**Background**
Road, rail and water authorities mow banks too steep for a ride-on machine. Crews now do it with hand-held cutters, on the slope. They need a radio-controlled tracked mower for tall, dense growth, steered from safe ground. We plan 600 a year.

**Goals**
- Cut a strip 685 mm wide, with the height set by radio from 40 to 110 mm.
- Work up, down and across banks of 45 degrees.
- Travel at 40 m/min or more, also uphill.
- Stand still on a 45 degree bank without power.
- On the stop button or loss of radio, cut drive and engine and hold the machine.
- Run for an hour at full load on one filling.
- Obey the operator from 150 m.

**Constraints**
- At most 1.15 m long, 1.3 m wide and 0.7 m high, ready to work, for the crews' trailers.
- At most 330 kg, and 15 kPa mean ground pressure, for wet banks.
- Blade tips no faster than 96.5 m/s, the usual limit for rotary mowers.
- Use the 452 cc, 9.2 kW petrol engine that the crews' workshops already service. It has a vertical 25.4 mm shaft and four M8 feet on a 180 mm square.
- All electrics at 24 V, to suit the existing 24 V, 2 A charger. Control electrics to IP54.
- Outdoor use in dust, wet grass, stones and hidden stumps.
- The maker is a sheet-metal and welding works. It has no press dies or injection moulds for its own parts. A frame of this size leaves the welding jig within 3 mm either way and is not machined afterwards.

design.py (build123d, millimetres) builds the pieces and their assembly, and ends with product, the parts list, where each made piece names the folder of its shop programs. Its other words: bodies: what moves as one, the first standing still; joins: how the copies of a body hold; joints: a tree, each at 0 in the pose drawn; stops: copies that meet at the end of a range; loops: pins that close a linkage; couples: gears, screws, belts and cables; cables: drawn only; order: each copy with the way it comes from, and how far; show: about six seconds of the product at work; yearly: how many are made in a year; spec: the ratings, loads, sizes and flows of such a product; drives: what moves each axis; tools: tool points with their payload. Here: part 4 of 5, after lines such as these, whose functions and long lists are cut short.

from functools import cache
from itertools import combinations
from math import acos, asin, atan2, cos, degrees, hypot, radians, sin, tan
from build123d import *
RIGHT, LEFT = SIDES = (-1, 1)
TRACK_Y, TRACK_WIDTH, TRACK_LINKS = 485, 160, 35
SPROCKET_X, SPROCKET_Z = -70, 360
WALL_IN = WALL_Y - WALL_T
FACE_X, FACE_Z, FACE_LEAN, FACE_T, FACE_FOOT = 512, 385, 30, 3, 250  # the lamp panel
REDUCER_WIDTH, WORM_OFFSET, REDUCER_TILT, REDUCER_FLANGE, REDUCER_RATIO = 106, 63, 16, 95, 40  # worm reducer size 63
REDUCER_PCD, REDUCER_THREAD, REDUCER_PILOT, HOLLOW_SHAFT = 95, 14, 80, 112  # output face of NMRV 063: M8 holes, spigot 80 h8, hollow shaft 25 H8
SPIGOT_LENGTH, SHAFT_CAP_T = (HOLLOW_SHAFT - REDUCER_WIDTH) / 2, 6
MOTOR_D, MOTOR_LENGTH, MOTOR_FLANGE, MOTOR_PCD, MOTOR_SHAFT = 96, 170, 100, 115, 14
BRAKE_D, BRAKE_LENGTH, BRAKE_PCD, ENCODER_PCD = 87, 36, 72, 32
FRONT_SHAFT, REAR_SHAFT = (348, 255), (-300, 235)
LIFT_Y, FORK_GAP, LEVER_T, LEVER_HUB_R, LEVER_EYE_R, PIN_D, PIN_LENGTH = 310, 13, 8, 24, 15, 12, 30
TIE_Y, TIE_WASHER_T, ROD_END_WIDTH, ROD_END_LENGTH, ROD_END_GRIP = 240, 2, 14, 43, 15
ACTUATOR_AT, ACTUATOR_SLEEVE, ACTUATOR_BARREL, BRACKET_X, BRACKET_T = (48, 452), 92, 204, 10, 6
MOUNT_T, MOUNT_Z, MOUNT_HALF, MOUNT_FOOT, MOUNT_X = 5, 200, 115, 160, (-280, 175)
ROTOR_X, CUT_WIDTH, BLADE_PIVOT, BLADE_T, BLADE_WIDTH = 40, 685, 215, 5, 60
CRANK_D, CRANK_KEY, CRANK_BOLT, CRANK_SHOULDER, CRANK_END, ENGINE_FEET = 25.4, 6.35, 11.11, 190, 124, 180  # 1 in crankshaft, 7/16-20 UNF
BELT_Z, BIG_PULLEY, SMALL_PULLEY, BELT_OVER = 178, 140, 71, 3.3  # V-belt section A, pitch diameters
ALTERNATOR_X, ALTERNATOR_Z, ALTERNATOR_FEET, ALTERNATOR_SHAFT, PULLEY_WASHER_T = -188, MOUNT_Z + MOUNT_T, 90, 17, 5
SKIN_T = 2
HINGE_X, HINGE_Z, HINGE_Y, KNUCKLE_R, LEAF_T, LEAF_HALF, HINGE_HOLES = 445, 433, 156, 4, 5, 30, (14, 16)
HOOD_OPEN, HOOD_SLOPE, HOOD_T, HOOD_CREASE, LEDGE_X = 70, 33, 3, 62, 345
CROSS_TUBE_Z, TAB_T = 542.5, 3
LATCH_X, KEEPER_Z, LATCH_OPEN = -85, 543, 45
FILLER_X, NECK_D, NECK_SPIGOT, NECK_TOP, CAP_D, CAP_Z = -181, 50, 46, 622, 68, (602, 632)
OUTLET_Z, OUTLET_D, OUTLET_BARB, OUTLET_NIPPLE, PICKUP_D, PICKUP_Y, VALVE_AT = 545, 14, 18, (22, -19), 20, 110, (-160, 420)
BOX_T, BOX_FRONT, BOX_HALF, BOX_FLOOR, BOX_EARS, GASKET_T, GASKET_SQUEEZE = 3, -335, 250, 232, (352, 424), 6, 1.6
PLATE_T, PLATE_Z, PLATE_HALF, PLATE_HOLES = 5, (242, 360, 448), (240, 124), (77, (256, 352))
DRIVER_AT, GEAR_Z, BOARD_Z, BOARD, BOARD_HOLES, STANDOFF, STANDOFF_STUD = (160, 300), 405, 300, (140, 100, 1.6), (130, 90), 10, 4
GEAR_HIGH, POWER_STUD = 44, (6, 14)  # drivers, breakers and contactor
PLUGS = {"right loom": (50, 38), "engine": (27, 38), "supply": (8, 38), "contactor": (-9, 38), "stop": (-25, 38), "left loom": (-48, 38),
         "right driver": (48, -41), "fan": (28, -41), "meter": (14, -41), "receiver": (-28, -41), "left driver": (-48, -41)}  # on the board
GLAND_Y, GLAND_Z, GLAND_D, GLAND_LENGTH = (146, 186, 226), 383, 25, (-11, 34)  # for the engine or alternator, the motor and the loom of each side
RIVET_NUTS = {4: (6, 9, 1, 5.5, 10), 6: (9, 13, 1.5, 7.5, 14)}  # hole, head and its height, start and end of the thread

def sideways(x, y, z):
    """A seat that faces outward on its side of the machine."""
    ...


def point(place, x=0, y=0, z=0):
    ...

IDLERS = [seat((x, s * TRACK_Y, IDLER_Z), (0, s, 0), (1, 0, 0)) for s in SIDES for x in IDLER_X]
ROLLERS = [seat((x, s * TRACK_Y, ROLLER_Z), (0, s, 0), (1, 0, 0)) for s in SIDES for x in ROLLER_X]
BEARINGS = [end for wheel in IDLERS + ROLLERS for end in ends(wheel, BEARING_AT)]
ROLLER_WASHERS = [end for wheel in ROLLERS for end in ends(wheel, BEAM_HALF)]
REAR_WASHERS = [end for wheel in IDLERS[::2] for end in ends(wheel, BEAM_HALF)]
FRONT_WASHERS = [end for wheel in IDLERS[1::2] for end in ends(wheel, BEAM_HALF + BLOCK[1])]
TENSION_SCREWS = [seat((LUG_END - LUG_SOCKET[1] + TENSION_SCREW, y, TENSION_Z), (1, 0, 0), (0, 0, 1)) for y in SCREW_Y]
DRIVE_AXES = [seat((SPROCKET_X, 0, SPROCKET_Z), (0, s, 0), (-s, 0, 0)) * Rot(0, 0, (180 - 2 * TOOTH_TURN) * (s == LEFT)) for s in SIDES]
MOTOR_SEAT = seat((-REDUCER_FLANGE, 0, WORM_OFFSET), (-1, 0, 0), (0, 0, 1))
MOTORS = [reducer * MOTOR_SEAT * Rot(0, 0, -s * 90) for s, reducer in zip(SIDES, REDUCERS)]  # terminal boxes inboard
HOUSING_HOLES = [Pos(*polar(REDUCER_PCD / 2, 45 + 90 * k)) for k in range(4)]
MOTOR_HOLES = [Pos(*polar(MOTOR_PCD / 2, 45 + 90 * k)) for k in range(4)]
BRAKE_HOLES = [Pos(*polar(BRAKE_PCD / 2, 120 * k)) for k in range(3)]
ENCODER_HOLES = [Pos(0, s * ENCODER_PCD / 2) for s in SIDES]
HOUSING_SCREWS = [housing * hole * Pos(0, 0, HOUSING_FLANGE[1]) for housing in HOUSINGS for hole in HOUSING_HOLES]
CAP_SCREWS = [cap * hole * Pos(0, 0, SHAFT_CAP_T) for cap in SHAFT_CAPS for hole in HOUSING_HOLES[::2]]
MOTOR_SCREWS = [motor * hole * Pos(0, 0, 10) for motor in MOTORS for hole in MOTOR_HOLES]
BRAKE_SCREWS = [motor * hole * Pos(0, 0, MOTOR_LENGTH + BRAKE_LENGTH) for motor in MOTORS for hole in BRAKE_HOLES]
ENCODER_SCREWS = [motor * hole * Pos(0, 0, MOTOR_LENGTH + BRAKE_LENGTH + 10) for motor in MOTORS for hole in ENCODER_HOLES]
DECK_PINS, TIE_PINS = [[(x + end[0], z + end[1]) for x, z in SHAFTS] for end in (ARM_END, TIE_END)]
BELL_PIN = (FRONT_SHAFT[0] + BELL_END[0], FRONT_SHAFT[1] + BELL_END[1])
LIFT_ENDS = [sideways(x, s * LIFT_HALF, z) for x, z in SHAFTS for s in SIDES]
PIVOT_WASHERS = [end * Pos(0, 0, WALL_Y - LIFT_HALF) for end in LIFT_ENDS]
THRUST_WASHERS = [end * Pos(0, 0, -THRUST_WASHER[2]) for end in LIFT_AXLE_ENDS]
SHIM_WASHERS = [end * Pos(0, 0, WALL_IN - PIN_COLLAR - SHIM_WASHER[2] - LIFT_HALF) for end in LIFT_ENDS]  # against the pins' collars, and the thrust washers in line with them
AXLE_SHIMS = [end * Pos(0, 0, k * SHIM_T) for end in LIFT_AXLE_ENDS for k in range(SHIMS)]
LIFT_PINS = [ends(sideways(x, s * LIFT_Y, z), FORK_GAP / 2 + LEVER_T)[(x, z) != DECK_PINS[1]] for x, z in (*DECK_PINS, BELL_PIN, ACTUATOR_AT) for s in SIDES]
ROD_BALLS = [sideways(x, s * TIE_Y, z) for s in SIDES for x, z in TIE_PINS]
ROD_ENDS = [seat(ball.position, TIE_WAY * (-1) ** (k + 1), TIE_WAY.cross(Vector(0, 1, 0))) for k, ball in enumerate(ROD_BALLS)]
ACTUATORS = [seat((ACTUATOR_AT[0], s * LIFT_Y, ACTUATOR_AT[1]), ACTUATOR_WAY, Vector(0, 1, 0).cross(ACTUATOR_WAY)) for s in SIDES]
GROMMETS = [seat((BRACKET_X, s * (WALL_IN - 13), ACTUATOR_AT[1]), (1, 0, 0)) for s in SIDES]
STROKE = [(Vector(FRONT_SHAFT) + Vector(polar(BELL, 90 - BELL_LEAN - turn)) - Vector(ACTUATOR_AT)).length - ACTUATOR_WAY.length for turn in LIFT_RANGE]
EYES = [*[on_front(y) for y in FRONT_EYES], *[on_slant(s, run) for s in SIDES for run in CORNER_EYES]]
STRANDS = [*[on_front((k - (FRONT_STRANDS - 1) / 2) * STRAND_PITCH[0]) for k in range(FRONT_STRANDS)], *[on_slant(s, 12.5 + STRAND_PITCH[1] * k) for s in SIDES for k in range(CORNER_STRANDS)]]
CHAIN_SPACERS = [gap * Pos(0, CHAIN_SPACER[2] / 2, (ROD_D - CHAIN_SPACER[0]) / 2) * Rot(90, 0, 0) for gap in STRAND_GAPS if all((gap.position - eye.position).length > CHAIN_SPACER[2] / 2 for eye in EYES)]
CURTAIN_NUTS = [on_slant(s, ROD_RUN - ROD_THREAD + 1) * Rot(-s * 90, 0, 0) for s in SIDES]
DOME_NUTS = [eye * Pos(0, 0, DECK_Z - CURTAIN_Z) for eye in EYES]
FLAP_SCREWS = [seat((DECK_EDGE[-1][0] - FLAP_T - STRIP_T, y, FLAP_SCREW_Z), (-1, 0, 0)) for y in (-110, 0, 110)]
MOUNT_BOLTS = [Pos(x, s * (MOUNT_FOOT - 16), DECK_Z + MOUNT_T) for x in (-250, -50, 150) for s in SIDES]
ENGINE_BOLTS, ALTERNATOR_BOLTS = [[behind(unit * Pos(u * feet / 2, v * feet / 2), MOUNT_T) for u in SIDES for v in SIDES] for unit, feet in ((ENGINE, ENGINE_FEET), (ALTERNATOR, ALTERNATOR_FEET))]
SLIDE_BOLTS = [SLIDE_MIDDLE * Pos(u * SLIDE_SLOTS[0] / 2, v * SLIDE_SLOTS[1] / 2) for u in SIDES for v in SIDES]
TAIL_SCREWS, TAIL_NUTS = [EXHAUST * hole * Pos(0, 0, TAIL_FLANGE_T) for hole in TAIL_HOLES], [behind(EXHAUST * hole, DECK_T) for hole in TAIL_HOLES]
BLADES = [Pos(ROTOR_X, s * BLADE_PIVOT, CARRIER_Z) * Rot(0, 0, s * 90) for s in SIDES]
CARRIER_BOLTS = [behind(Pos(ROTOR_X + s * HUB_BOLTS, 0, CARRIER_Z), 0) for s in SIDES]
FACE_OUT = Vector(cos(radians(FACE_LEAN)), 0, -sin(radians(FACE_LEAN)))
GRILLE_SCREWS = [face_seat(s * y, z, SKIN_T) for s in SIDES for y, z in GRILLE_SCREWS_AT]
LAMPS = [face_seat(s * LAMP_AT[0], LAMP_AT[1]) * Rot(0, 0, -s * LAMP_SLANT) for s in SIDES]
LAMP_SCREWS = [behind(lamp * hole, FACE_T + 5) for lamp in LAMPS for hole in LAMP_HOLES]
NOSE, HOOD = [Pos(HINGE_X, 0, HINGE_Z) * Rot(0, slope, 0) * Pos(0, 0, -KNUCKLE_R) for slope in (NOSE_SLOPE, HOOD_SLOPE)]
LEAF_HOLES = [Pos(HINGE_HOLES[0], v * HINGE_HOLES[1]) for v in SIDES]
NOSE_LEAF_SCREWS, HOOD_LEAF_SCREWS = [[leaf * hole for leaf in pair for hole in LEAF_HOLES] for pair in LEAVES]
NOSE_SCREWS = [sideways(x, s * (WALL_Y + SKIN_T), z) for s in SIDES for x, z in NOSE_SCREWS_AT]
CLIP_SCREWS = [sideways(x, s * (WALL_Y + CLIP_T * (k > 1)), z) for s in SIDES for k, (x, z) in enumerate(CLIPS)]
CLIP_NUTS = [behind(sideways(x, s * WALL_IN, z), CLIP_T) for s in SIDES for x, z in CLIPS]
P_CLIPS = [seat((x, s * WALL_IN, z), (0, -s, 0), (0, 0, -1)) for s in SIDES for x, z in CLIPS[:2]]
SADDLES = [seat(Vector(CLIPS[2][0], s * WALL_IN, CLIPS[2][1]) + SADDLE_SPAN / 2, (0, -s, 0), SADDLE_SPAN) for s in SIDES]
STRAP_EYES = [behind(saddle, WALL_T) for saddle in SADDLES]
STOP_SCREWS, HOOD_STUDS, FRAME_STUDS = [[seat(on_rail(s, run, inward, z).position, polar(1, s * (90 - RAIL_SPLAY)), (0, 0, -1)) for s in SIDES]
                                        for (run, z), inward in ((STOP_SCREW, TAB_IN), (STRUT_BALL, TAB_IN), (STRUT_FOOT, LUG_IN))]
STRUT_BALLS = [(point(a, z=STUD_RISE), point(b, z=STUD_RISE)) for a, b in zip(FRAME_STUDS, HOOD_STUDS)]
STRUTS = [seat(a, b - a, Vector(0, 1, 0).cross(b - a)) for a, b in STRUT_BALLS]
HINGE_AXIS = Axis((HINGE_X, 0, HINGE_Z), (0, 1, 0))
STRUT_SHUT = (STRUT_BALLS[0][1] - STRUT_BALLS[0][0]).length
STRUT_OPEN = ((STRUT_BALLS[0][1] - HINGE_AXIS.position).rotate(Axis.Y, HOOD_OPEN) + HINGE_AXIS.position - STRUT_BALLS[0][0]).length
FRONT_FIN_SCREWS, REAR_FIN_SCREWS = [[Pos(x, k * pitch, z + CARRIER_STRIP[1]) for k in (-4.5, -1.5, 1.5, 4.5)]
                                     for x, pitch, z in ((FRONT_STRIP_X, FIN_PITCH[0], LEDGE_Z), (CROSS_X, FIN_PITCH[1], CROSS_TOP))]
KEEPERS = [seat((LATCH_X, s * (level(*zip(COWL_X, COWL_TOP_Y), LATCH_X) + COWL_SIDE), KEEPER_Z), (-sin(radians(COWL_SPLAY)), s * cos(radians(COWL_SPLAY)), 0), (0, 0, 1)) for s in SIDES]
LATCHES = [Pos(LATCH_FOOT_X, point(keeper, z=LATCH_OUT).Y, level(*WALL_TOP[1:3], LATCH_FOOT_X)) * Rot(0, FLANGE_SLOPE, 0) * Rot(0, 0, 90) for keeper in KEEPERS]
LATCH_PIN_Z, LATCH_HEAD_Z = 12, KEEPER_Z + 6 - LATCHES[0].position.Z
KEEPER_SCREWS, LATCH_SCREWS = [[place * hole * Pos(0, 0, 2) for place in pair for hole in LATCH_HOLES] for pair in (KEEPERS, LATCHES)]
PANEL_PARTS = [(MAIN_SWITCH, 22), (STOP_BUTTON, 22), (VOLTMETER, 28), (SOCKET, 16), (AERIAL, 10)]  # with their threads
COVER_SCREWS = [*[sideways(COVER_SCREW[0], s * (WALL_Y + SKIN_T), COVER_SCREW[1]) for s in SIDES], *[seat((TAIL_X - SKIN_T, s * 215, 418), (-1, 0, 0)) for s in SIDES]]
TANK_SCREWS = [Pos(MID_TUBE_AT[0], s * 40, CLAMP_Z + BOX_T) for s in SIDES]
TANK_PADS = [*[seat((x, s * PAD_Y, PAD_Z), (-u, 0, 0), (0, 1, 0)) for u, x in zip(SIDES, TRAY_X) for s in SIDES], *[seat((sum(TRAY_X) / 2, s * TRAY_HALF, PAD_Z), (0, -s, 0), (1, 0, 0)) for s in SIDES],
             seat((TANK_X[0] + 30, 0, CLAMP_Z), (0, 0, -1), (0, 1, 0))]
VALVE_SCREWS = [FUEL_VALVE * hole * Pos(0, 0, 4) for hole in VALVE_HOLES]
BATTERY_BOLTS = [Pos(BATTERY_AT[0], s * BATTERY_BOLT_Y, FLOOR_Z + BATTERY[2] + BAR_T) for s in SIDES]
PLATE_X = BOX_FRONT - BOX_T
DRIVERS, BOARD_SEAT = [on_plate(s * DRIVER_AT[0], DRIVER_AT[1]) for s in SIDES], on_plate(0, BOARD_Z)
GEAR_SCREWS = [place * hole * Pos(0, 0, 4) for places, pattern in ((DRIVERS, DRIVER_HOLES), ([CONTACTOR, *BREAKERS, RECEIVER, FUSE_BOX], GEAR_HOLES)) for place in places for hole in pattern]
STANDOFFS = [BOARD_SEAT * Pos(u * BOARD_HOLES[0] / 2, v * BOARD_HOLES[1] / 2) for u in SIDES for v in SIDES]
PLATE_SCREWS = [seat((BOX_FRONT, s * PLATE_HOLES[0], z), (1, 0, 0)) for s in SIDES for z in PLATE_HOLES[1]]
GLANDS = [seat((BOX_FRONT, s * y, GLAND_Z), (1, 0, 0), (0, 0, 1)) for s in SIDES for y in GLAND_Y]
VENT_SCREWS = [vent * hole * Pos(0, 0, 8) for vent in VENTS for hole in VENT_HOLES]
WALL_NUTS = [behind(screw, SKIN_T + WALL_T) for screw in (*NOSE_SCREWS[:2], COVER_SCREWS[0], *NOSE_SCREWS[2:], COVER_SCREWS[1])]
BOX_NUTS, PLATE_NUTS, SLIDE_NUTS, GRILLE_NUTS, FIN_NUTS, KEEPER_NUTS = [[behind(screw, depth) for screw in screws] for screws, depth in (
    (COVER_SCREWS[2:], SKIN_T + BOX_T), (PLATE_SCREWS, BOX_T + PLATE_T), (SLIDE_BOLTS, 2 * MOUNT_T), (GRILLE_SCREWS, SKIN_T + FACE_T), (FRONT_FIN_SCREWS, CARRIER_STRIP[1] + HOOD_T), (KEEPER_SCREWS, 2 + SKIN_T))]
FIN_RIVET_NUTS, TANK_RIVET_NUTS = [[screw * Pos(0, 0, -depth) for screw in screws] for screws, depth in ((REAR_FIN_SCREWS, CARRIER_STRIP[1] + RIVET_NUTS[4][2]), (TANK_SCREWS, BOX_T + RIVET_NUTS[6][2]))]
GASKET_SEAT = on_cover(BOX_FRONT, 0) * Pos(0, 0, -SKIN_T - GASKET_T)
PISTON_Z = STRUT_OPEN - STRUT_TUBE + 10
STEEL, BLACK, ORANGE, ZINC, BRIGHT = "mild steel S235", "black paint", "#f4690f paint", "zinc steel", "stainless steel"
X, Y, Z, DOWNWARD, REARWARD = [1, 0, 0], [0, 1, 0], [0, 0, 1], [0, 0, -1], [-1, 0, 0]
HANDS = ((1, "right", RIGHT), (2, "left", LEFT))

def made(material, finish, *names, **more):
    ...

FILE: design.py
def bought(what, finish=None, grams=None, material=None, threads=None, **more):
    entry = {"bought": what, "finish": finish, "grams": grams, "material": material, "threads": threads, **more}
    return {key: value for key, value in entry.items() if value}


def thread(male, d, pitch, place, top, bottom):
    return {"male": male, "d": d, "pitch": pitch, "from": list(point(place, z=top)), "to": list(point(place, z=bottom))}


def copies(name, *numbers):
    return [f"{name}-{k}" for k in numbers]


def nth(k, *names):
    return [f"{name}-{k}" for name in names]


def share(name, k, count):
    """The k-th lot of count copies."""
    return copies(name, *range((k - 1) * count + 1, k * count + 1))


def axis_of(place):
    return list(point(place, z=1) - place.position)


def put(names, way, travel):
    return {"put": [names] if isinstance(names, str) else names, "from": list(way), "travel": travel}


def route(name, *moves):
    return {"put": [name], "path": [list(move) for move in moves]}


def fit(name, seats, travel, numbers=None, way=1, first=1):
    """One step for each copy, along the axis of its seat."""
    return [put(f"{name}-{k}", [way * v for v in axis_of(seats[k - first])], travel) for k in numbers or range(first, first + len(seats))]


def group(name, base, *steps):
    return {"group": name, "steps": [{"put": [base] if isinstance(base, str) else base}, *steps]}


def hinge(name, on, at, axis, moves=None, **more):
    return {"name": name, "type": "hinge", "on": on, "moves": moves or name, "at": list(at), "axis": list(axis), **more}


ENGINE_UNIT = "single-cylinder four-stroke petrol engine 452 cc, 9.2 kW, governed to 2600 rpm, vertical shaft 25.4, electric start 24 V, automatic choke, pulse fuel pump, silencer with spark arrester"
REDUCER_UNIT = "worm gearbox NMRV 063, 40:1, hollow output 25"
MOTOR_UNIT = "brushless motor 24 V 1200 W, 3300 rpm, 3.5 N m, with Hall sensors"
BRAKE_UNIT = "spring-applied motor brake 4 N m, 24 V 20 W, bore 14"
ACTUATOR_UNIT = "electric linear actuator 24 V 3 A, 1500 N, 6 mm/s, stroke 100, self-locking, with end switches"
ALTERNATOR_UNIT = "alternator 28 V 2 kW with regulator"
STRUT_UNIT = "gas spring 8/18, stroke 60, 300 N, with ball sockets and ball studs"
HINGE_UNIT, LATCH_UNIT = "stainless cranked hinge 60 x 44 x 5, tapped M5", "rubber bonnet latch 65 with base"
LAMP_UNIT, ROD_END_UNIT = "LED lamp 24 V 6 W, six lenses, IP67", "rod end M10 female, ball bore 10"
GLAND_UNIT = "cable gland M25 x 1.5 with lock nut and an insert with a hole for each lead, IP68"
PANEL_UNITS = [("Main switch", "Main switch nut", "rotary main switch 24 V 20 A, IP65", "black plastic", 70), ("Emergency stop", "Emergency stop nut", "emergency stop switch, 40 mm head, twist release, 2 contacts 24 V 10 A", "#c0281e plastic", 60),
               ("Voltmeter", "Voltmeter nut", "panel voltmeter 24 V", "black plastic", 30), ("Charging socket", "Socket nut", "charging socket 24 V 5 A with cap", "chrome", 18), ("Aerial", "Aerial nut", "stub aerial 2.4 GHz", "black rubber", 15)]
ENGINE_COPIES = nth(1, "Engine", "Engine shroud", "Air cleaner", "Governor rod", "Silencer", "Dipstick")
FINS = ["Fin 1-1", *[f"Fin {k}-{n}" for k in range(2, 7) for n in (1, 2)]]
WHEELS = [(f"{hand} {end} {kind.lower()}", kind, 2 * (k - 1) + j + 1, seats[2 * (k - 1) + j], 2 * (k - 1) + j + 1 + 4 * (kind == "Roller"))
          for kind, seats in (("Idler", IDLERS), ("Roller", ROLLERS)) for k, hand, _ in HANDS for j, end in enumerate(("rear", "front"))]  # body, piece, copy, seat, place among all eight

PIECES = {
    **made(STEEL, BLACK, "Right wall", "Left wall", "Drive doubler", "Front tube", "Middle tube", "Lamp panel", "Tank shelf", "Box back", "Box front", "Battery fence", "Strut lug", "Tall gusset", "Short gusset",
           "Track beam", "Tension lug", "Tension block", "Lift tube", "Bell crank", "Lift arm", "Tie crank", "Deck", "Deck rail", "Engine mount", "Jack lug", "Alternator plate", "Tank clamp",
           "Fin 1", "Fin 2", "Fin 3", "Fin 4", "Fin 5", "Fin 6", "Front fin strip", "Rear fin strip"),
    **made("structural steel S355", BLACK, "Actuator bracket", "Bracket rib", "Blade carrier"),
    **made(STEEL, ORANGE, "Nose", "Rear cover", "Hood rail", "Hood tube", "Hood panel", "Cowl", "Stop tab", "Strut tab"),
    **made(STEEL, ZINC, "Wheel spacer", "Axle shim", "Tie rod", "Curtain rod", "Flap strip", "Battery bar", "Electrics plate", "Engine pulley", "Alternator pulley"),
    **made("steel C45", ZINC, "Idler axle", "Roller axle", "Pivot pin", "Lift axle", "Rotor hub", "Hub washer", "Sprocket washer", "Pulley washer"),
    **made("steel C45", "blackened steel", "Drive shaft"),
    **made("cast iron", BLACK, "Idler", "Roller", "Bearing housing"),
    **made("ductile iron", BLACK, "Sprocket"),
    **made("stainless steel 304", BRIGHT, "Grille", "Seal sleeve", "Tail pipe", "Tail flange"),
    **made("alloy steel 42CrMo4", BLACK, "Blade"),
    **made("case-hardening steel 16MnCr5", "blackened steel", "Blade bush"),
    **made("rubber", "black rubber", "Rear flap"),
    **made("foam", "black foam", "Box gasket"),
    **made("HDPE", "black plastic", "Fuel tank"),
    **made("FR4", "green plastic", "Controller board"),

    "Track": bought("rubber track 160 x 60 x 35 links, steel cords", "#3a3a3a rubber", 13500, "rubber"),

    "Wheel bearing inner ring": bought("ball bearing 6204-2RS, 20 x 47 x 14", "steel", 30, "bearing steel"), "Wheel bearing outer ring": bought("ball bearing 6204-2RS, 20 x 47 x 14", "steel", 76, "bearing steel"),
    "Drive bearing inner ring": bought("ball bearing 6206-2RS, 30 x 62 x 16", "steel", 55, "bearing steel"), "Drive bearing outer ring": bought("ball bearing 6206-2RS, 30 x 62 x 16", "steel", 145, "bearing steel"),
    "Circlip": bought("bore circlip DIN 472 62 x 2, groove 65 x 2.15", "blackened steel", 12, "spring steel", flexible=True),
    "Shaft seal": bought("rotary shaft seal 40 x 62 x 7, type AS, nbr", "black rubber", 27, "rubber NBR"),  # drawn as fitted: its lip and its rim are not drawn oversize
    "Inner key": bought("parallel key 8 x 7 x 50, form A", "steel", 21, "steel C45"), "Outer key": bought("parallel key 8 x 7 x 36, form A", "steel", 15, "steel C45"),
    "Crank key": bought("parallel key 1/4 x 1/4 in, 56 long", "steel", 17, "steel C45"),
    "Reducer case": bought(REDUCER_UNIT, BLACK, 3400, "aluminium A380", [*[thread(False, 8, 1.25, sideways(0, s * REDUCER_WIDTH / 2, 0) * hole, 0, -REDUCER_THREAD) for s in SIDES for hole in HOUSING_HOLES],
                                                                        *[thread(False, 8, 1.25, MOTOR_SEAT * hole, 0, -12) for hole in MOTOR_HOLES]]),
    "Worm wheel": bought(REDUCER_UNIT, "bronze", 1900, "phosphor bronze"), "Worm": bought(REDUCER_UNIT, "steel", 900, "steel"),
    "Motor": bought(MOTOR_UNIT, BLACK, 3400, "aluminium", [thread(False, 4, 0.7, hole, MOTOR_LENGTH, MOTOR_LENGTH - 12) for hole in BRAKE_HOLES]), "Motor rotor": bought(MOTOR_UNIT, "steel", 1600, "steel"),
    "Brake": bought(BRAKE_UNIT, ZINC, 800, "steel", [thread(False, 3, 0.5, hole, BRAKE_LENGTH, BRAKE_LENGTH - 8) for hole in ENCODER_HOLES]), "Brake disc": bought(BRAKE_UNIT, "steel", 100, "steel"),
    "Shaft cap": bought("shaft cover for a worm gearbox of size 63", "black plastic", 50, "PA6-GF30"), "Grommet": bought("rubber grommet for a hole of 15 in plate of 6", "black rubber", 1.2, "rubber EPDM"),
    "Encoder": bought("magnetic shaft-end encoder 5 V, 1024 steps", "black plastic", 35, "PA6-GF30"),
    "Shim washer": bought("shim washer DIN 988, 20 x 28 x 1.5", "steel", 3.5, "steel"),
    "Lift bush": bought("flanged composite bush 20 x 23 x 21.5, flange 30", "bronze", 19.6, "steel-backed PTFE"), "Rail bush": bought("wrapped composite bush 12 x 14 x 10", "bronze", 3.1, "steel-backed PTFE"),
    "Rod end": bought(ROD_END_UNIT, ZINC, 55.1, ZINC, [thread(False, 10, 1.5, Pos(), ROD_END_LENGTH, ROD_END_LENGTH - 20)]), "Rod end ball": bought(ROD_END_UNIT, "chrome", 16.9, "bearing steel"),
    "Actuator case": bought(ACTUATOR_UNIT, "dark grey paint", 1100, "aluminium A380"), "Actuator barrel": bought(ACTUATOR_UNIT, "aluminium", 200, "aluminium"), "Actuator rod": bought(ACTUATOR_UNIT, BRIGHT, 450, BRIGHT),
    "Lift pin": bought("shoulder screw 12 x 30 with M10 thread, class 12.9", "blackened steel", 49.1, "steel, class 12.9", [thread(True, 10, 1.5, Pos(), -PIN_LENGTH, -PIN_LENGTH - 16)]),
    "Chain": bought("link chain DIN5685-C 3 x 26, 4 links, zinc-plated", ZINC, 15.2, ZINC),
    "Eye bolt": bought("eye bolt M6 x 17, eye 14 x 6, zinc-plated", ZINC, 9, ZINC, [thread(True, 6, 1, Pos(), 17.5, 8)]), "Chain spacer": bought("rubber sleeve 6 x 9 x 14", "black rubber", 0.6, "rubber EPDM"),
    "Engine": bought(ENGINE_UNIT, "dark grey paint", 21500, "aluminium A380", [thread(False, 8, 1.25, Pos(u * ENGINE_FEET / 2, v * ENGINE_FEET / 2), 0, 20) for u in SIDES for v in SIDES]),
    "Engine shroud": bought(ENGINE_UNIT, "black plastic", 1400, "PA6-GF30"), "Air cleaner": bought(ENGINE_UNIT, "dark grey plastic", 450, "PP"), "Governor rod": bought(ENGINE_UNIT, "brass", 60, "brass"),
    "Silencer": bought(ENGINE_UNIT, BLACK, 1600, "steel"), "Dipstick": bought(ENGINE_UNIT, "#f4690f plastic", 15, "PA6"),
    "Crankshaft": bought(ENGINE_UNIT, "steel", 7000, "steel", [thread(False, CRANK_BOLT, 1.27, Pos(), CRANK_END - MOUNT_Z, CRANK_END - MOUNT_Z + 28)]),
    "Crank bolt": bought("hex bolt 7/16-20 UNF x 1 1/2 in, grade 8", ZINC, 40, "steel, grade 8", [thread(True, CRANK_BOLT, 1.27, Pos(), 0, -38.1)]),
    "Alternator": bought(ALTERNATOR_UNIT, "aluminium", 2900, "aluminium A380", [thread(False, 6, 1, Pos(u * ALTERNATOR_FEET / 2, v * ALTERNATOR_FEET / 2), 0, 14) for u in SIDES for v in SIDES]),
    "Alternator rotor": bought(ALTERNATOR_UNIT, "steel", 2100, "steel", [thread(False, 6, 1, Pos(0, 0, BELT_Z - 10 - ALTERNATOR_Z), 0, 18)]),
    "V-belt": bought("cogged V-belt AX, 13 x 8, inside length 762", "black rubber", 83, "rubber"),
    "Lamp": bought(LAMP_UNIT, BLACK, 80, "aluminium A380"), "Lamp lens": bought(LAMP_UNIT, "white plastic", 12, "PC"), "Lamp bezel": bought("self-adhesive lamp bezel 92 x 18", "black plastic", 3, "ABS"),
    "P-clip": bought("P-clip 12 mm, rubber-lined steel, M6", ZINC, 7, ZINC), "Saddle clip": bought("saddle clip 7 mm, two holes M6", ZINC, 7, ZINC), "Strap eye": bought("strap eye 7 mm, two holes M6", BLACK, 7, "steel"),
    "Hood stop": bought("rubber bonnet stop 28 with M6 insert", "#555555 rubber", 22, "rubber", [thread(False, 6, 1, Pos(), -TAB_T, -TAB_T - 8)]),
    **{name: bought(HINGE_UNIT, BRIGHT, 60, BRIGHT, [thread(False, 5, 0.8, hole, -under, -under - LEAF_T) for hole in LEAF_HOLES]) for name, under in (("Nose leaf", SKIN_T + FACE_T), ("Hood leaf", HOOD_T))},
    "Gas spring rod": bought(STRUT_UNIT, "blackened steel", 55, "steel"), "Gas spring tube": bought(STRUT_UNIT, BLACK, 110, "steel"),
    "Ball stud": bought(STRUT_UNIT, ZINC, 8, ZINC, [thread(True, 6, 1, Pos(), 0, -7)]),
    "Latch base": bought(LATCH_UNIT, BLACK, 18, "steel"), "Latch": bought(LATCH_UNIT, "#4a4644 rubber", 16, "rubber EPDM"), "Latch keeper": bought("keeper for a rubber bonnet latch", BRIGHT, 16, BRIGHT),
    "Filler neck": bought("spin-weld filler neck 50 x 4, HDPE", "black plastic", 42, "HDPE", [thread(True, NECK_D, 4, Pos(), NECK_TOP, CAP_Z[0])]),
    "Fuel cap": bought("fuel cap 50 x 4 with gasket and roll-over vent", "black plastic", 55, "PA6", [thread(False, NECK_D, 4, Pos(), CAP_Z[0], NECK_TOP)]), "Fuel outlet": bought("spin-weld fuel elbow 14 with a barb inside, HDPE", "black plastic", 8, "HDPE"),
    "Fuel pick-up": bought("weighted fuel pick-up 20 with strainer, for a hose of 5", "brass", 34, "brass"), "Tank pad": bought("self-adhesive pad 60 x 20 x 6, closed-cell nbr foam", "black foam", 1, "foam"),
    "Fuel valve": bought("solenoid fuel shut-off valve 24 V 6 W, shut without current", "brass", 150, "brass"),
    **{name: bought(what, finish, grams, "PA6", [thread(True, d, 1.5, Pos(), 0, -12)]) for (name, _, what, finish, grams), (_, d) in zip(PANEL_UNITS, PANEL_PARTS)},
    **{nut: bought(what, "black plastic", round(d * d / 230, 1), "PA6", [thread(False, d, 1.5, Pos(), 0, 6 if d > 16 else 3)]) for (_, nut, what, _, _), (_, d) in zip(PANEL_UNITS, PANEL_PARTS)},
    "Battery": bought("sealed lead-acid battery 12 V 20 Ah, 181 x 77 x 167", "black plastic", 6000, "ABS"),
    "Motor driver": bought("brushless motor driver 24 V, 60 A from the battery, 120 A peak in the phases, with brake output", "aluminium", 750, "aluminium"),
    "Contactor": bought("contactor 24 V 200 A, coil 0.5 A", "black plastic", 380, "PA6-GF30"),
    "Breaker": bought("thermal circuit breaker 24 V 125 A with trip button", "black plastic", 110, "PA6-GF30"), "Charging breaker": bought("thermal circuit breaker 24 V 80 A with trip button", "black plastic", 110, "PA6-GF30"),
    "Receiver": bought("radio receiver 2.4 GHz, 5 V, with fail-safe and a stop output that goes dead on the transmitter's stop or loss of radio", "black plastic", 30, "ABS"), "Fuse box": bought("fuse box 32 V, two ways and a minus bar, with blade fuses 15 A and 3 A", "black plastic", 40, "PA6-GF30"),
    "Fin rivet nut": bought("blind rivet nut M4, flat head, sheet 0.5-3, steel", ZINC, 1.4, ZINC, [thread(False, 4, 0.7, Pos(), -RIVET_NUTS[4][3], -RIVET_NUTS[4][4])]),
    "Tank rivet nut": bought("blind rivet nut M6, flat head, sheet 0.5-3, steel", ZINC, 4.3, ZINC, [thread(False, 6, 1, Pos(), -RIVET_NUTS[6][3], -RIVET_NUTS[6][4])]),
    "Standoff": bought("brass standoff M3 x 10, male and female", "brass", 2.1, "brass", [thread(True, 3, 0.5, Pos(), 0, -STANDOFF_STUD), thread(False, 3, 0.5, Pos(), STANDOFF, STANDOFF - 6)]),
    "Gland": bought(GLAND_UNIT, "black plastic", 19, "PA6", [thread(True, GLAND_D, 1.5, Pos(), 0, GLAND_LENGTH[0])]), "Gland nut": bought(GLAND_UNIT, "black plastic", 3, "PA6", [thread(False, GLAND_D, 1.5, Pos(), 0, 6)]),
    "Filter fan": bought("filter fan 24 V 2 W, 80 x 80, IP54", "black plastic", 90, "ABS"), "Outlet filter": bought("outlet filter 80 x 80, IP54", "black plastic", 35, "ABS"),

    # Every screw, stud and dome nut that has no nylon-insert nut goes in with medium threadlocker, which is not listed as a join
    **{name: bought(what, ZINC) for what, names in {
        "ISO4017 M6x12": ["Tail screw"], "ISO4017 M6x16": ["Alternator bolt", "Slide bolt"], "ISO4017 M6x20": ["Flap screw", "Tank screw"], "ISO4017 M8x190": ["Battery bolt"], "ISO4017 M8x20": ["Mount bolt", "Engine bolt"],
        "ISO4017 M10x20": ["Carrier bolt"], "ISO4017 M10x25": ["Rear idler bolt"], "ISO4017 M10x40": ["Tie bolt"], "ISO4017 M10x45": ["Front idler bolt"], "ISO4017 M10x130": ["Tension screw"],
        "ISO4017 M12x30": ["Pivot bolt"], "ISO4017 M12x35": ["Sprocket bolt"], "ISO4017 M12x40": ["Blade bolt"], "ISO10642 M6x20": ["Pulley screw"],
        "ISO4762 M3x6": ["Board screw"], "ISO4762 M3x16": ["Encoder screw"], "ISO4762 M4x45": ["Brake screw"], "ISO4762 M8x16": ["Shaft cap screw"], "ISO4762 M8x20": ["Motor screw"],
        "ISO4762 M8x35": ["Housing screw"], "ISO4017 M8x60": ["Jack screw"],
        "ISO7380 M3x8": ["Lamp screw"], "ISO7380 M3x12": ["Vent screw"], "ISO7380 M4x8": ["Latch screw", "Module screw", "Valve screw"], "ISO7380 M4x10": ["Front fin screw"], "ISO7380 M4x16": ["Rear fin screw"],
        "ISO7380 M5x8": ["Grille screw"], "ISO7380 M5x10": ["Hinge screw"], "ISO7380 M6x10": ["Stop screw"], "ISO7380 M6x12": ["Nose screw", "Cover screw", "Plate screw"], "ISO7380 M6x20": ["Clip screw"],
        "CLINCH M4": ["Hood nut"], "CLINCH M5": ["Grille nut"], "CLINCH M6": ["Chassis nut", "Plate nut", "Slide nut", "Tail nut"],
        "ISO7040 M5": ["Curtain nut"], "ISO7040 M6": ["Clip nut", "Flap nut"], "ISO7040 M8": ["Mount nut", "Battery nut"], "ISO7040 M10": ["Tie nut", "Lift nut"], "ISO7040 M12": ["Blade nut"], "ISO7040 M16": ["Roller nut"],
        "ISO4032 M8": ["Jack nut"], "ISO4032 M10": ["Tension nut"], "ISO4035 M10": ["Rod nut"], "DIN1587 M6": ["Dome nut"], "ISO7089 M10": ["Tie washer"], "ISO7089 M16": ["Roller washer"], "ISO7089 M20": ["Thrust washer"]}.items() for name in names},
    "Idler washer": bought("large or penny washer ISO7093 M10, 30 x 2.5, zinc steel", ZINC, 12.2, ZINC),
    "Pivot washer": bought("large or penny washer ISO7093 M12, 37 x 3, zinc steel", ZINC, 22.2, ZINC),
    "Slide washer": bought("large or penny washer ISO7093 M6, 18 x 1.6, zinc steel", ZINC, 2.8, ZINC),
}

BODIES = {
    "chassis": ["Right wall-1"],  # with both tracks, which in use run round their wheels and carry the mower over the ground
    **{f"{hand} sprocket": nth(k, "Sprocket", "Drive shaft", "Inner key", "Outer key", "Seal sleeve", "Sprocket washer", "Sprocket bolt", "Worm wheel", "Drive bearing inner ring") for k, hand, _ in HANDS},
    **{f"{hand} motor": nth(k, "Motor rotor", "Worm", "Brake disc") for k, hand, _ in HANDS},
    **{body: [f"{kind}-{k}", *share("Wheel bearing outer ring", n, 2)] for body, kind, k, _, n in WHEELS},
    "front lift": ["Lift tube-1", *share("Bell crank", 1, 4), *share("Lift bush", 1, 2), *[c for k in (1, 3) for c in nth(k, "Tie crank", "Rod end ball", "Tie washer", "Tie bolt", "Tie nut")], *[c for k in (1, 2, 5, 6) for c in nth(k, "Lift pin", "Lift nut")]],
    "rear lift": ["Lift tube-2", *share("Lift arm", 1, 4), *share("Lift bush", 2, 2), *[c for k in (2, 4) for c in nth(k, "Tie crank", "Rod end ball", "Tie washer", "Tie bolt", "Tie nut")], *[c for k in (3, 4) for c in nth(k, "Lift pin", "Lift nut")]],
    **{f"{hand} tie rod": [f"Tie rod-{k}", *share("Rod end", k, 2), *share("Rod nut", k, 2)] for k, hand, _ in HANDS},
    **{f"{hand} actuator": [*nth(k, "Actuator case", "Actuator barrel"), *nth(k + 6, "Lift pin", "Lift nut")] for k, hand, _ in HANDS},
    **{f"{hand} actuator rod": [f"Actuator rod-{k}"] for k, hand, _ in HANDS},
    "deck": [*nth(1, "Deck", "Curtain rod", "Rear flap", "Flap strip", "Tail pipe", "Tail flange", "Engine mount", "Jack lug", "Jack screw", "Jack nut", "Alternator plate", "Alternator", "V-belt"), *ENGINE_COPIES, *[c for name, count in (
        ("Deck rail", 2), ("Rail bush", 4), ("Chain", len(STRANDS)), ("Eye bolt", 8), ("Chain spacer", len(CHAIN_SPACERS)), ("Curtain nut", 2), ("Dome nut", 8), ("Flap screw", 3), ("Flap nut", 3), ("Mount bolt", 6), ("Mount nut", 6),
        ("Tail screw", 2), ("Tail nut", 2), ("Engine bolt", 4), ("Alternator bolt", 4), ("Slide nut", 4), ("Slide washer", 4), ("Slide bolt", 4)) for c in share(name, 1, count)]],
    "rotor": [*nth(1, "Crankshaft", "Crank key", "Engine pulley", "Rotor hub", "Blade carrier", "Hub washer", "Crank bolt"), *[c for k in (1, 2) for c in nth(k, "Carrier bolt", "Blade bush", "Blade bolt", "Blade nut")]],
    "first blade": ["Blade-1"], "second blade": ["Blade-2"],
    "alternator": nth(1, "Alternator rotor", "Alternator pulley", "Pulley washer", "Pulley screw"),
    "hood": [*nth(1, "Hood tube", "Hood panel", "Cowl", "Front fin strip", "Rear fin strip"), *FINS, *share("Hinge screw", 2, 4), *share("Ball stud", 2, 2), *share("Latch screw", 2, 4),
             *share("Hood nut", 1, 8), *[c for name in ("Fin rivet nut", "Front fin screw", "Rear fin screw") for c in share(name, 1, 4)],
             *[c for k in (1, 2) for c in nth(k, "Hood rail", "Stop tab", "Strut tab", "Hood stop", "Stop screw", "Hood leaf", "Latch keeper")]],
    **{f"{hand} {body}": [f"{name}-{k}"] for k, hand, _ in HANDS for body, name in (("strut rod", "Gas spring rod"), ("strut tube", "Gas spring tube"), ("latch", "Latch"))},
}

WALLS = ("Right wall-1", "Left wall-1")
WELDS = [  # fillet welds, MIG before coating, and TIG on the stainless tail pipe
    *[(wall, other) for wall in WALLS for other in nth(1, "Front tube", "Middle tube", "Lamp panel", "Box back")],
    ("Box front-1", "Box back-1"), ("Battery fence-1", "Box back-1"), ("Box front-1", "Middle tube-1"), ("Tank shelf-1", "Middle tube-1"),
    *[pair for k, wall in zip((1, 2), WALLS) for pair in (
        (f"Drive doubler-{k}", wall), (f"Strut lug-{k}", "Lamp panel-1"), (f"Strut lug-{k}", "Front tube-1"), (f"Actuator bracket-{k}", wall), (f"Bracket rib-{k}", wall), (f"Bracket rib-{k}", f"Actuator bracket-{k}"),
        *[(lug, f"Track beam-{k}") for lug in share("Tension lug", k, 2)],
        *[(gusset, other) for gusset in share("Tall gusset", k, 2) + share("Short gusset", k, 2) for other in (wall, f"Track beam-{k}")],
        (f"Deck rail-{k}", "Deck-1"), *[(f"Hood rail-{k}", other) for other in ("Hood tube-1", "Hood panel-1", *nth(k, "Stop tab", "Strut tab"))])],
    *[(lever, "Lift tube-1") for lever in share("Bell crank", 1, 4) + copies("Tie crank", 1, 3)], *[(lever, "Lift tube-2") for lever in share("Lift arm", 1, 4) + copies("Tie crank", 2, 4)],
    ("Jack lug-1", "Engine mount-1"), ("Tail pipe-1", "Tail flange-1"), ("Cowl-1", "Hood tube-1"), *[(fin, strip) for fin in FINS for strip in nth(1, "Front fin strip", "Rear fin strip")]]
PRESSED = [*[(ring, f"{kind}-{k}") for _, kind, k, _, n in WHEELS for ring in share("Wheel bearing outer ring", n, 2)],
           *[(f"Lift bush-{k}", f"Lift tube-{(k + 1) // 2}") for k in range(1, 5)], *[(f"Rail bush-{k}", f"Deck rail-{2 - k % 2}") for k in range(1, 5)],
           *[nth(k, "Shaft seal", "Bearing housing") for k in (1, 2)]]
CLINCHED = {"Right wall-1": share("Chassis nut", 1, 3), "Left wall-1": share("Chassis nut", 2, 3), "Box back-1": share("Chassis nut", 4, 2), "Lamp panel-1": share("Grille nut", 1, 4),
            "Electrics plate-1": share("Plate nut", 1, 4), "Engine mount-1": share("Slide nut", 1, 4), "Deck-1": share("Tail nut", 1, 2), "Hood panel-1": share("Hood nut", 1, 4), "Cowl-1": share("Hood nut", 2, 4)}
RIVETED = {"Middle tube-1": share("Tank rivet nut", 1, 2), "Hood tube-1": share("Fin rivet nut", 1, 4)}
JOINS = [*[[*pair, "weld"] for pair in WELDS], *[[*pair, "press"] for pair in PRESSED],  # bushes and seals are sold oversize for their seats and drawn as fitted
         *[[nut, sheet, join] for hosts, join in ((CLINCHED, "press"), (RIVETED, "crimp")) for sheet, nuts in hosts.items() for nut in nuts], *[[*nth(k, "Circlip", "Bearing housing"), "snap"] for k in (1, 2)],
         *[[ring, "Curtain rod-1", "linked"] for ring in share("Chain", 1, len(STRANDS)) + share("Eye bolt", 1, len(EYES))], ["Filler neck-1", "Fuel tank-1", "weld"], ["Fuel outlet-1", "Fuel tank-1", "weld"], ["Box gasket-1", "Rear cover-1", "glue"],
         *[[*nth(k, "Lamp lens", "Lamp"), "glue"] for k in (1, 2)], *[[f"Lamp bezel-{k}", "Lamp panel-1", "glue"] for k in (1, 2)],
         *[[pad, "Tank shelf-1", "glue"] for pad in share("Tank pad", 1, 6)], ["Tank pad-7", "Tank clamp-1", "glue"]]

at_y = lambda pin, y=0: [pin[0], y, pin[1]]
JOINTS = [
    *[hinge(f"{hand} sprocket", "chassis", (SPROCKET_X, s * TRACK_Y, SPROCKET_Z), Y) for _, hand, s in HANDS],
    *[hinge(f"{hand} motor", "chassis", MOTORS[k - 1].position, axis_of(MOTORS[k - 1])) for k, hand, _ in HANDS],
    *[hinge(body, "chassis", place.position, Y) for body, _, _, place, _ in WHEELS],  # the front idlers also slide, under their tension screws, and are then bolted fast
    hinge("front lift", "chassis", at_y(FRONT_SHAFT), Y), hinge("rear lift", "chassis", at_y(REAR_SHAFT), Y), hinge("deck", "front lift", at_y(DECK_PINS[0]), Y),
    *[joint for k, hand, s in HANDS for joint in (
        hinge(f"{hand} tie rod", "front lift", at_y(TIE_PINS[0], s * TIE_Y), Y), hinge(f"{hand} actuator", "chassis", at_y(ACTUATOR_AT, s * LIFT_Y), Y),
        {"name": f"{hand} lift", "type": "slide", "on": f"{hand} actuator", "moves": f"{hand} actuator rod", "at": list(point(ACTUATORS[k - 1], z=ACTUATOR_BARREL)), "axis": axis_of(ACTUATORS[k - 1]), "range": STROKE})],
    hinge("rotor", "deck", (ROTOR_X, 0, MOUNT_Z), DOWNWARD), hinge("alternator", "deck", (ALTERNATOR_X, 0, ALTERNATOR_Z), DOWNWARD),  # the alternator's plate also slides and is bolted fast
    *[hinge(name, "rotor", place.position, Z) for name, place in zip(("first blade", "second blade"), BLADES)],
    hinge("hood", "chassis", HINGE_AXIS.position, Y),  # its swing of HOOD_OPEN is given as the stroke of the gas springs, which end it
    *[joint for k, hand, s in HANDS for joint in (
        {"name": f"{hand} strut", "type": "ball", "on": "chassis", "moves": f"{hand} strut rod", "at": list(STRUTS[k - 1].position), "axis": axis_of(STRUTS[k - 1])},
        {"name": f"{hand} strut stroke", "type": "slide", "on": f"{hand} strut rod", "moves": f"{hand} strut tube", "at": list(point(STRUTS[k - 1], z=PISTON_Z)), "axis": axis_of(STRUTS[k - 1]),
         "range": [0, STRUT_OPEN - STRUT_SHUT], "after": {"right latch": LATCH_OPEN, "left latch": LATCH_OPEN}, "holds_by": nth(k, "Gas spring tube", "Gas spring rod")},
        hinge(f"{hand} latch", "chassis", point(LATCHES[k - 1], z=LATCH_PIN_Z), point(LATCHES[k - 1], y=s) - LATCHES[k - 1].position, range=[0, LATCH_OPEN], holds_by=nth(k, "Latch", "Latch keeper")))],  # the rubber is pulled up out of its keeper before it swings
]
LOOPS = [{"between": ["deck", "rear lift"], "at": at_y(DECK_PINS[1]), "axis": Y},
         *[loop for k, hand, s in HANDS for loop in (
             {"between": [f"{hand} tie rod", "rear lift"], "at": at_y(TIE_PINS[1], s * TIE_Y), "axis": Y},
             {"between": [f"{hand} actuator rod", "front lift"], "at": at_y(BELL_PIN, s * LIFT_Y), "axis": Y},
             {"between": [f"{hand} strut tube", "hood"], "type": "ball", "at": list(STRUT_BALLS[k - 1][1])})]]
COUPLES = [*[{"follows": f"{hand} motor", "drive": f"{hand} sprocket", "ratio": REDUCER_RATIO, "between": nth(k, "Worm", "Worm wheel"), "unit": True} for k, hand, _ in HANDS],
           *[{"follows": body, "drive": f"{body.split()[0]} sprocket", "between": [f"{kind}-{k}", f"Sprocket-{(k + 1) // 2}"], "belt": f"Track-{(k + 1) // 2}"} for body, kind, k, _, _ in WHEELS],
           {"follows": "alternator", "drive": "rotor", "between": nth(1, "Alternator pulley", "Engine pulley"), "belt": "V-belt-1"}]


def wheel_steps(body, kind, k, place, n):
    out, (first, second) = Vector(axis_of(place)), (2 * n - 1, 2 * n)
    steps = [put(nth(first, "Wheel bearing inner ring", "Wheel bearing outer ring"), out, 20), put(f"{kind} axle-{k}", -out, 160),
             put(nth(second, "Wheel bearing inner ring", "Wheel bearing outer ring"), -out, 65), *fit("Wheel spacer", BEARINGS, 50, (first, second))]
    if kind == "Roller":
        steps += [*fit("Roller washer", ROLLER_WASHERS, 40, (2 * k - 1, 2 * k)), *fit("Roller nut", ROLLER_WASHERS, 35, (2 * k - 1, 2 * k))]
    return [group(body, f"{kind}-{k}", *steps), put(f"@{body}", DOWNWARD, 110)]


def drive_steps(k, hand, s):
    out, tail = [0, s, 0], axis_of(MOTORS[k - 1])
    keyed = list(point(DRIVE_AXES[k - 1], 1) - DRIVE_AXES[k - 1].position)
    numbers = lambda count: range((k - 1) * count + 1, k * count + 1)
    return [group(f"{hand} gearmotor", nth(k, "Reducer case", "Worm wheel", "Worm"), put(f"Shaft cap-{k}", (0, -s, 0), 10), *fit("Shaft cap screw", CAP_SCREWS, 20, numbers(2)),
                  put(nth(k, "Motor", "Motor rotor"), tail, 40), *fit("Motor screw", MOTOR_SCREWS, 25, numbers(4)),
                  put(nth(k, "Brake", "Brake disc"), tail, 45), *fit("Brake screw", BRAKE_SCREWS, 50, numbers(3)), put(f"Encoder-{k}", tail, 15), *fit("Encoder screw", ENCODER_SCREWS, 20, numbers(2))),
            route(f"@{hand} gearmotor", (0, -s * (SPIGOT_LENGTH + 1), 0), (0, 0, -400)), put(f"Bearing housing-{k}", out, 20), *fit("Housing screw", HOUSING_SCREWS, 65, numbers(4)),
            group(f"{hand} shaft", f"Drive shaft-{k}", put(f"Inner key-{k}", keyed, 10)), put(f"@{hand} shaft", out, 180),
            put(nth(k, "Drive bearing inner ring", "Drive bearing outer ring"), out, 80), *[put(f"{name}-{k}", out, 70) for name in ("Circlip", "Shaft seal", "Seal sleeve")],
            put(f"Outer key-{k}", keyed, 10), *[put(f"{name}-{k}", out, 50) for name in ("Sprocket", "Sprocket washer", "Sprocket bolt")]]


def lift_steps(k, name, lever):
    ends_of, front = (2 * k - 1, 2 * k), k == 1
    bushes = fit("Lift bush", LIFT_ENDS, 32, ends_of)
    pins = [group(f"{hand} pivot", f"Pivot pin-{n}", put(f"Shim washer-{n}", (0, -s, 0), 30)) for n, hand, s in HANDS] if front else []
    pivots = [*bushes, *[put(f"@{hand} pivot", (0, s, 0), 30) for _, hand, s in HANDS]] if front else [put("Lift axle-1", Y, 2 * WALL_IN), *bushes, *fit("Shim washer", SHIM_WASHERS, 10, ends_of), *fit("Thrust washer", THRUST_WASHERS, 10)]
    shims = [] if front else [put(shim, REARWARD, 110) for shim in share("Axle shim", 1, len(AXLE_SHIMS))]
    return [*pins, group(f"{name} weldment", f"Lift tube-{k}", put(f"Tie crank-{k}", (0, -1, 0), 160), put(f"Tie crank-{k + 2}", Y, 160),
                  *[put(f"{lever}-{n}", (0, s, 0), 90) for n, s in ((2, RIGHT), (1, RIGHT), (3, LEFT), (4, LEFT))]),
            group(name, f"@{name} weldment", *pivots),
            put(f"@{name}", (-0.3, 0, -1) if front else DOWNWARD, 300), *shims, *fit("Pivot washer", PIVOT_WASHERS, 10, ends_of), *fit("Pivot bolt", PIVOT_WASHERS, 35, ends_of)]


def pin_steps(*numbers, aside=()):
    return [step for k in numbers for step in (*fit("Lift pin", LIFT_PINS, 50, [k]), route(f"Lift nut-{k}", Vector(axis_of(LIFT_PINS[k - 1])) * -18, *aside, (0, 0, -40)))]


ORDER = [
    # the sheets take their clinch nuts, and the chassis is welded in a jig
    group("right wall", "Right wall-1", *fit("Chassis nut", WALL_NUTS[:3], 3), put("Drive doubler-1", Y, 20)),
    group("left wall", "Left wall-1", *fit("Chassis nut", WALL_NUTS[3:], 3, first=4), put("Drive doubler-2", (0, -1, 0), 20)),
    group("box back", "Box back-1", *fit("Chassis nut", BOX_NUTS, 3, first=7)), group("lamp panel", "Lamp panel-1", *fit("Grille nut", GRILLE_NUTS, 3)),
    {"put": ["@right wall"]}, *[put(name, Y, 60) for name in ("Front tube-1", "Middle tube-1", "@lamp panel", "@box back", "@left wall")],
    put("Battery fence-1", Z, 40), put("Box front-1", Z, 270), put("Tank shelf-1", X, 40), put(copies("Strut lug", 1, 2), REARWARD, 120),
    *[step for k, _, s in HANDS for step in (put(f"Actuator bracket-{k}", (0, -s, 0), 60), put(f"Bracket rib-{k}", DOWNWARD, 30), put(share("Tall gusset", k, 2) + share("Short gusset", k, 2), (0, s, 0), 30),
                                             put(f"Track beam-{k}", (0, s, 0), 70), put(share("Tension lug", k, 2), DOWNWARD, 70))],
    # wheels and tensioners
    *[step for wheel in WHEELS for step in wheel_steps(*wheel)],
    put(share("Tension block", 1, 4), DOWNWARD, 70), *fit("Idler washer", REAR_WASHERS + FRONT_WASHERS, 8), *fit("Rear idler bolt", REAR_WASHERS, 28), *fit("Front idler bolt", FRONT_WASHERS, 48),
    *[put(f"Tension nut-{k}", DOWNWARD, 60) for k in range(1, 5)], *fit("Tension screw", TENSION_SCREWS, 120),
    # the electrics box
    *fit("Gland", GLANDS, 12), *fit("Gland nut", GLANDS, 12, way=-1),
    group("electrics", "Electrics plate-1", *fit("Plate nut", PLATE_NUTS, 3), put([*copies("Motor driver", 1, 2), *nth(1, "Breaker", "Charging breaker", "Contactor", "Receiver", "Fuse box")], REARWARD, 50),
          *fit("Module screw", GEAR_SCREWS, 12), *fit("Standoff", STANDOFFS, 10), put("Controller board-1", REARWARD, 20), put(share("Board screw", 1, 4), REARWARD, 10)),
    route("@electrics", (-12, 0, 0), (0, 0, 270)), *fit("Plate screw", PLATE_SCREWS, 12), put("Filter fan-1", (0, -1, 0), 35), put("Outlet filter-1", Y, 10), *fit("Vent screw", VENT_SCREWS, 15),
    put(copies("Battery", 1, 2), Z, 260), put("Battery bar-1", Z, 80), *fit("Battery bolt", BATTERY_BOLTS, 195), *fit("Battery nut", BATTERY_BOLTS, 20, way=-1),
    # the two drives
    *[step for hand in HANDS for step in drive_steps(*hand)],
    *[put(nth(k, "Latch base", "Latch"), Z, 20) for k in (1, 2)], *fit("Latch screw", LATCH_SCREWS, 10),
    *[put(nth(k, "Lamp", "Lamp lens"), -FACE_OUT, 25) for k in (1, 2)], *fit("Lamp screw", LAMP_SCREWS, 10), *fit("Lamp bezel", LAMPS, 15),
    *fit("Grommet", GROMMETS, 12, way=-1), *fit("P-clip", P_CLIPS, 20), *fit("Saddle clip", SADDLES, 20), *fit("Strap eye", STRAP_EYES, 10), *fit("Clip screw", CLIP_SCREWS, 22), *fit("Clip nut", CLIP_NUTS, 16),
    put("Fuel valve-1", X, 20), *fit("Valve screw", VALVE_SCREWS, 10),
    # the lift
    *[put(nth(k, "Actuator case", "Actuator barrel", "Actuator rod"), axis_of(ACTUATORS[k - 1]), 35) for k in (1, 2)], *pin_steps(7, 8, aside=[(30, 0, 0)]),
    *lift_steps(1, "front lift", "Bell crank"), *lift_steps(2, "rear lift", "Lift arm"), *pin_steps(5, 6),
    *[step for k, hand, _ in HANDS for step in (
        group(f"{hand} tie rod", f"Tie rod-{k}", *[step for n in (2 * k - 1, 2 * k) for step in (*fit("Rod nut", ROD_ENDS, 25, [n], -1), put(nth(n, "Rod end", "Rod end ball"), [-v for v in axis_of(ROD_ENDS[n - 1])], 20))]),
        put(f"@{hand} tie rod", Z, 200), put(f"Tie washer-{2 * k}", Z, 200), *fit("Tie bolt", ROD_BALLS, 45, [2 * k], -1), *fit("Tie nut", ROD_BALLS, 17, [2 * k]))],

    # engine, deck and rotor
    group("alternator", "Alternator plate-1", put(nth(1, "Alternator", "Alternator rotor"), Z, 40), *fit("Alternator bolt", ALTERNATOR_BOLTS, 20),
          *[put(name, DOWNWARD, 30) for name in nth(1, "Alternator pulley", "Pulley washer", "Pulley screw")]),
    group("power unit", "Engine mount-1", put("Jack lug-1", Z, 20), *fit("Slide nut", SLIDE_NUTS, 3), put([*ENGINE_COPIES, "Crankshaft-1"], Z, 90), *fit("Engine bolt", ENGINE_BOLTS, 25), put("Crank key-1", X, 10), put("Engine pulley-1", DOWNWARD, 70),
          put("@alternator", Z, 50), *fit("Slide washer", SLIDE_BOLTS, 10), *fit("Slide bolt", SLIDE_BOLTS, 20), put("Jack nut-1", REARWARD, 20), put("Jack screw-1", REARWARD, 65),
          {"put": ["V-belt-1"], "in_place": "wound"}),  # an endless belt, laid over its pulleys with the alternator slid forward
    # eye bolts, spacers and chains go on the rod in turn, as they hang
    group("curtain", "Curtain rod-1", {"put": share("Eye bolt", 1, len(EYES)), "along": "Curtain rod-1"},
          *[{"put": share(name, 1, len(places)), "in_place": "threaded"} for name, places in (("Chain", STRANDS), ("Chain spacer", CHAIN_SPACERS))], *fit("Curtain nut", CURTAIN_NUTS, 15)),
    group("cutter", "Blade carrier-1", put(copies("Blade", 1, 2), DOWNWARD, 20), put(copies("Blade bush", 1, 2), DOWNWARD, 20), put(copies("Blade bolt", 1, 2), DOWNWARD, 45), put(copies("Blade nut", 1, 2), Z, 25),
          put("Rotor hub-1", Z, 15), *fit("Carrier bolt", CARRIER_BOLTS, 25)),
    group("deck weldment", "Deck-1", *fit("Tail nut", TAIL_NUTS, 3), put(copies("Deck rail", 1, 2), Z, 40)), group("tail pipe", "Tail flange-1", put("Tail pipe-1", Z, 30)),
    group("deck", "@deck weldment", put(share("Rail bush", 1, 4), Y, 15), put("@curtain", DOWNWARD, 30), *fit("Dome nut", DOME_NUTS, 10),
          put("Rear flap-1", REARWARD, 15), put("Flap strip-1", REARWARD, 15), *fit("Flap screw", FLAP_SCREWS, 22), *fit("Flap nut", FLAP_SCREWS, 12, way=-1),
          put("@tail pipe", Z, 30), *fit("Tail screw", TAIL_SCREWS, 15), put("@power unit", Z, 50), *[route(f"Mount bolt-{k + 1}", (0, 0, 25), (0, SIDES[k % 2] * 110, 0), (0, 0, 400)) for k in range(len(MOUNT_BOLTS))],
          *fit("Mount nut", MOUNT_BOLTS, 15, way=-1), *[put(name, DOWNWARD, 60) for name in ("@cutter", "Hub washer-1", "Crank bolt-1")]),
    put("@deck", DOWNWARD, 450), *pin_steps(3, 4),
    *[step for k, _, s in HANDS for step in (route(f"Lift pin-{k}", (0, -s * 65, 0), (0, 0, -72), (330, 0, 0)), route(f"Lift nut-{k}", (0, s * 18, 0), (0, 0, 55), (0, -s * 80, 0), (0, 0, 250)))],
    # the front rod ends are screwed in or out to suit the hung deck, and then bolted
    *[step for k, _, s in HANDS for step in (put(f"Tie washer-{2 * k - 1}", (-0.5, 0, 1), 200), route(f"Tie bolt-{2 * k - 1}", (0, -s * 42, 0), (-100, 0, 200)), route(f"Tie nut-{2 * k - 1}", (0, s * 18, 0), (0, 0, 200)))],
    {"put": ["Track-1"], "in_place": "wound"}, {"put": ["Track-2"], "in_place": "wound"},  # endless tracks, laid round the idlers, slid back, and then lifted over the sprocket
    # tank and covers
    group("tank", "Fuel tank-1", put("Filler neck-1", Z, 12), put("Fuel outlet-1", X, 25), route("Fuel pick-up-1", (0, 5 - PICKUP_Y, 0), (0, 0, 240))),
    group("tank clamp", "Tank clamp-1", put("Tank pad-7", DOWNWARD, 10)), *fit("Tank pad", TANK_PADS[:6], 10),
    *fit("Tank rivet nut", TANK_RIVET_NUTS, 16), put("@tank", Z, 130), put("@tank clamp", Z, 20), *fit("Tank screw", TANK_SCREWS, 22), put("Fuel cap-1", Z, 25),
    group("rear cover", "Rear cover-1", put("Box gasket-1", [-v for v in axis_of(GASKET_SEAT)], 20),
          *[step for name, nut, *_ in PANEL_UNITS for step in (put(f"{name}-1", axis_of(GASKET_SEAT), 55), put(f"{nut}-1", [-v for v in axis_of(GASKET_SEAT)], 55))]),
    put("@rear cover", Z, 90), *fit("Cover screw", COVER_SCREWS, 12),
    put("Grille-1", FACE_OUT, 30), *fit("Grille screw", GRILLE_SCREWS, 10),
    *[put(nth(k, "Nose leaf", "Hood leaf"), point(NOSE, -1) - NOSE.position, 30) for k in (1, 2)], put("Nose-1", axis_of(NOSE), 70), *fit("Nose screw", NOSE_SCREWS, 12),
    # the hood
    group("hood panel", "Hood panel-1", *fit("Hood nut", FIN_NUTS, 3)), group("cowl", "Cowl-1", *fit("Hood nut", KEEPER_NUTS, 2, first=5)),
    group("hood weldment", "Hood tube-1", put("Hood rail-1", (0, -1, 0), 30), put("Hood rail-2", Y, 30), put("@hood panel", Z, 50), put(copies("Stop tab", 1, 2) + copies("Strut tab", 1, 2), DOWNWARD, 20), put("@cowl", REARWARD, 30)),
    group("fin pack", "Front fin strip-1", put("Fin 1-1", Z, 20), put("Rear fin strip-1", DOWNWARD, 20), put(FINS[1:], Z, 20)),
    group("hood", "@hood weldment", *fit("Fin rivet nut", FIN_RIVET_NUTS, 12), put("@fin pack", Z, 60), *fit("Front fin screw", FRONT_FIN_SCREWS, 12), *fit("Rear fin screw", REAR_FIN_SCREWS, 18),
          *fit("Hood stop", STOP_SCREWS, 25, way=-1), *fit("Stop screw", STOP_SCREWS, 12),
          *fit("Latch keeper", KEEPERS, 10), *fit("Latch screw", KEEPER_SCREWS, 10, first=5)),
    put("@hood", (-0.05, 0, 1), 110), *fit("Hinge screw", NOSE_LEAF_SCREWS + HOOD_LEAF_SCREWS, 10),
    *[put([*nth(k, "Gas spring rod", "Gas spring tube", "Ball stud"), f"Ball stud-{k + 2}"], axis_of(FRAME_STUDS[k - 1]), 12) for k in (1, 2)],
]


def via(at, way=None, on="chassis"):
    return [on, Vector(at), way]


def lead(d, *stations, finish="black rubber"):
    """A cable through its stations; one that has no direction of its own points from its neighbour behind to the one ahead."""
    ways = [Vector(way) if way else stations[k + 1][1] - stations[k - 1][1] for k, (_, _, way) in enumerate(stations)]
    return {"d": d, "finish": finish, "through": [[on, list(at), list(way.normalized())] for (on, at, _), way in zip(stations, ways)]}


plug = lambda name, shift=0: via(point(BOARD_SEAT, PLUGS[name][0] + shift, PLUGS[name][1], STANDOFF + BOARD[2]), REARWARD)
through_gland = lambda y, aside=0, rise=0: [via((BOX_FRONT + x, y + aside, GLAND_Z + rise), X) for x in GLAND_LENGTH]
under = lambda place, depth, way=1, x=0: via(point(place, x, 0, -depth), [way * v for v in axis_of(place)])
along = lambda place, at, way: via(point(place, *at), point(place, *way) - place.position)
RED, LEFTWARD, RIGHTWARD = "#c0281e rubber", Y, [0, -1, 0]
HEAVY, CHARGE, PHASE, HOSE = 10, 8, 6.5, 8  # outside diameters: single cores of 25, 16 and 10 mm2, and the fuel hose
ENGINE_GLAND, MOTOR_GLAND, LOOM_GLAND = GLAND_Y
WIRING_X, DRIVER_TOP = PLATE_X - PLATE_T - GEAR_HIGH - POWER_STUD[1] / 2, DRIVER_AT[1] + 50


def lug(centre, radius, way, leaves):
    """The end of a lead that leaves a round terminal along way, or with leaves -1 comes to it."""
    return via(centre + Vector(way).normalized() * radius * leaves, way)
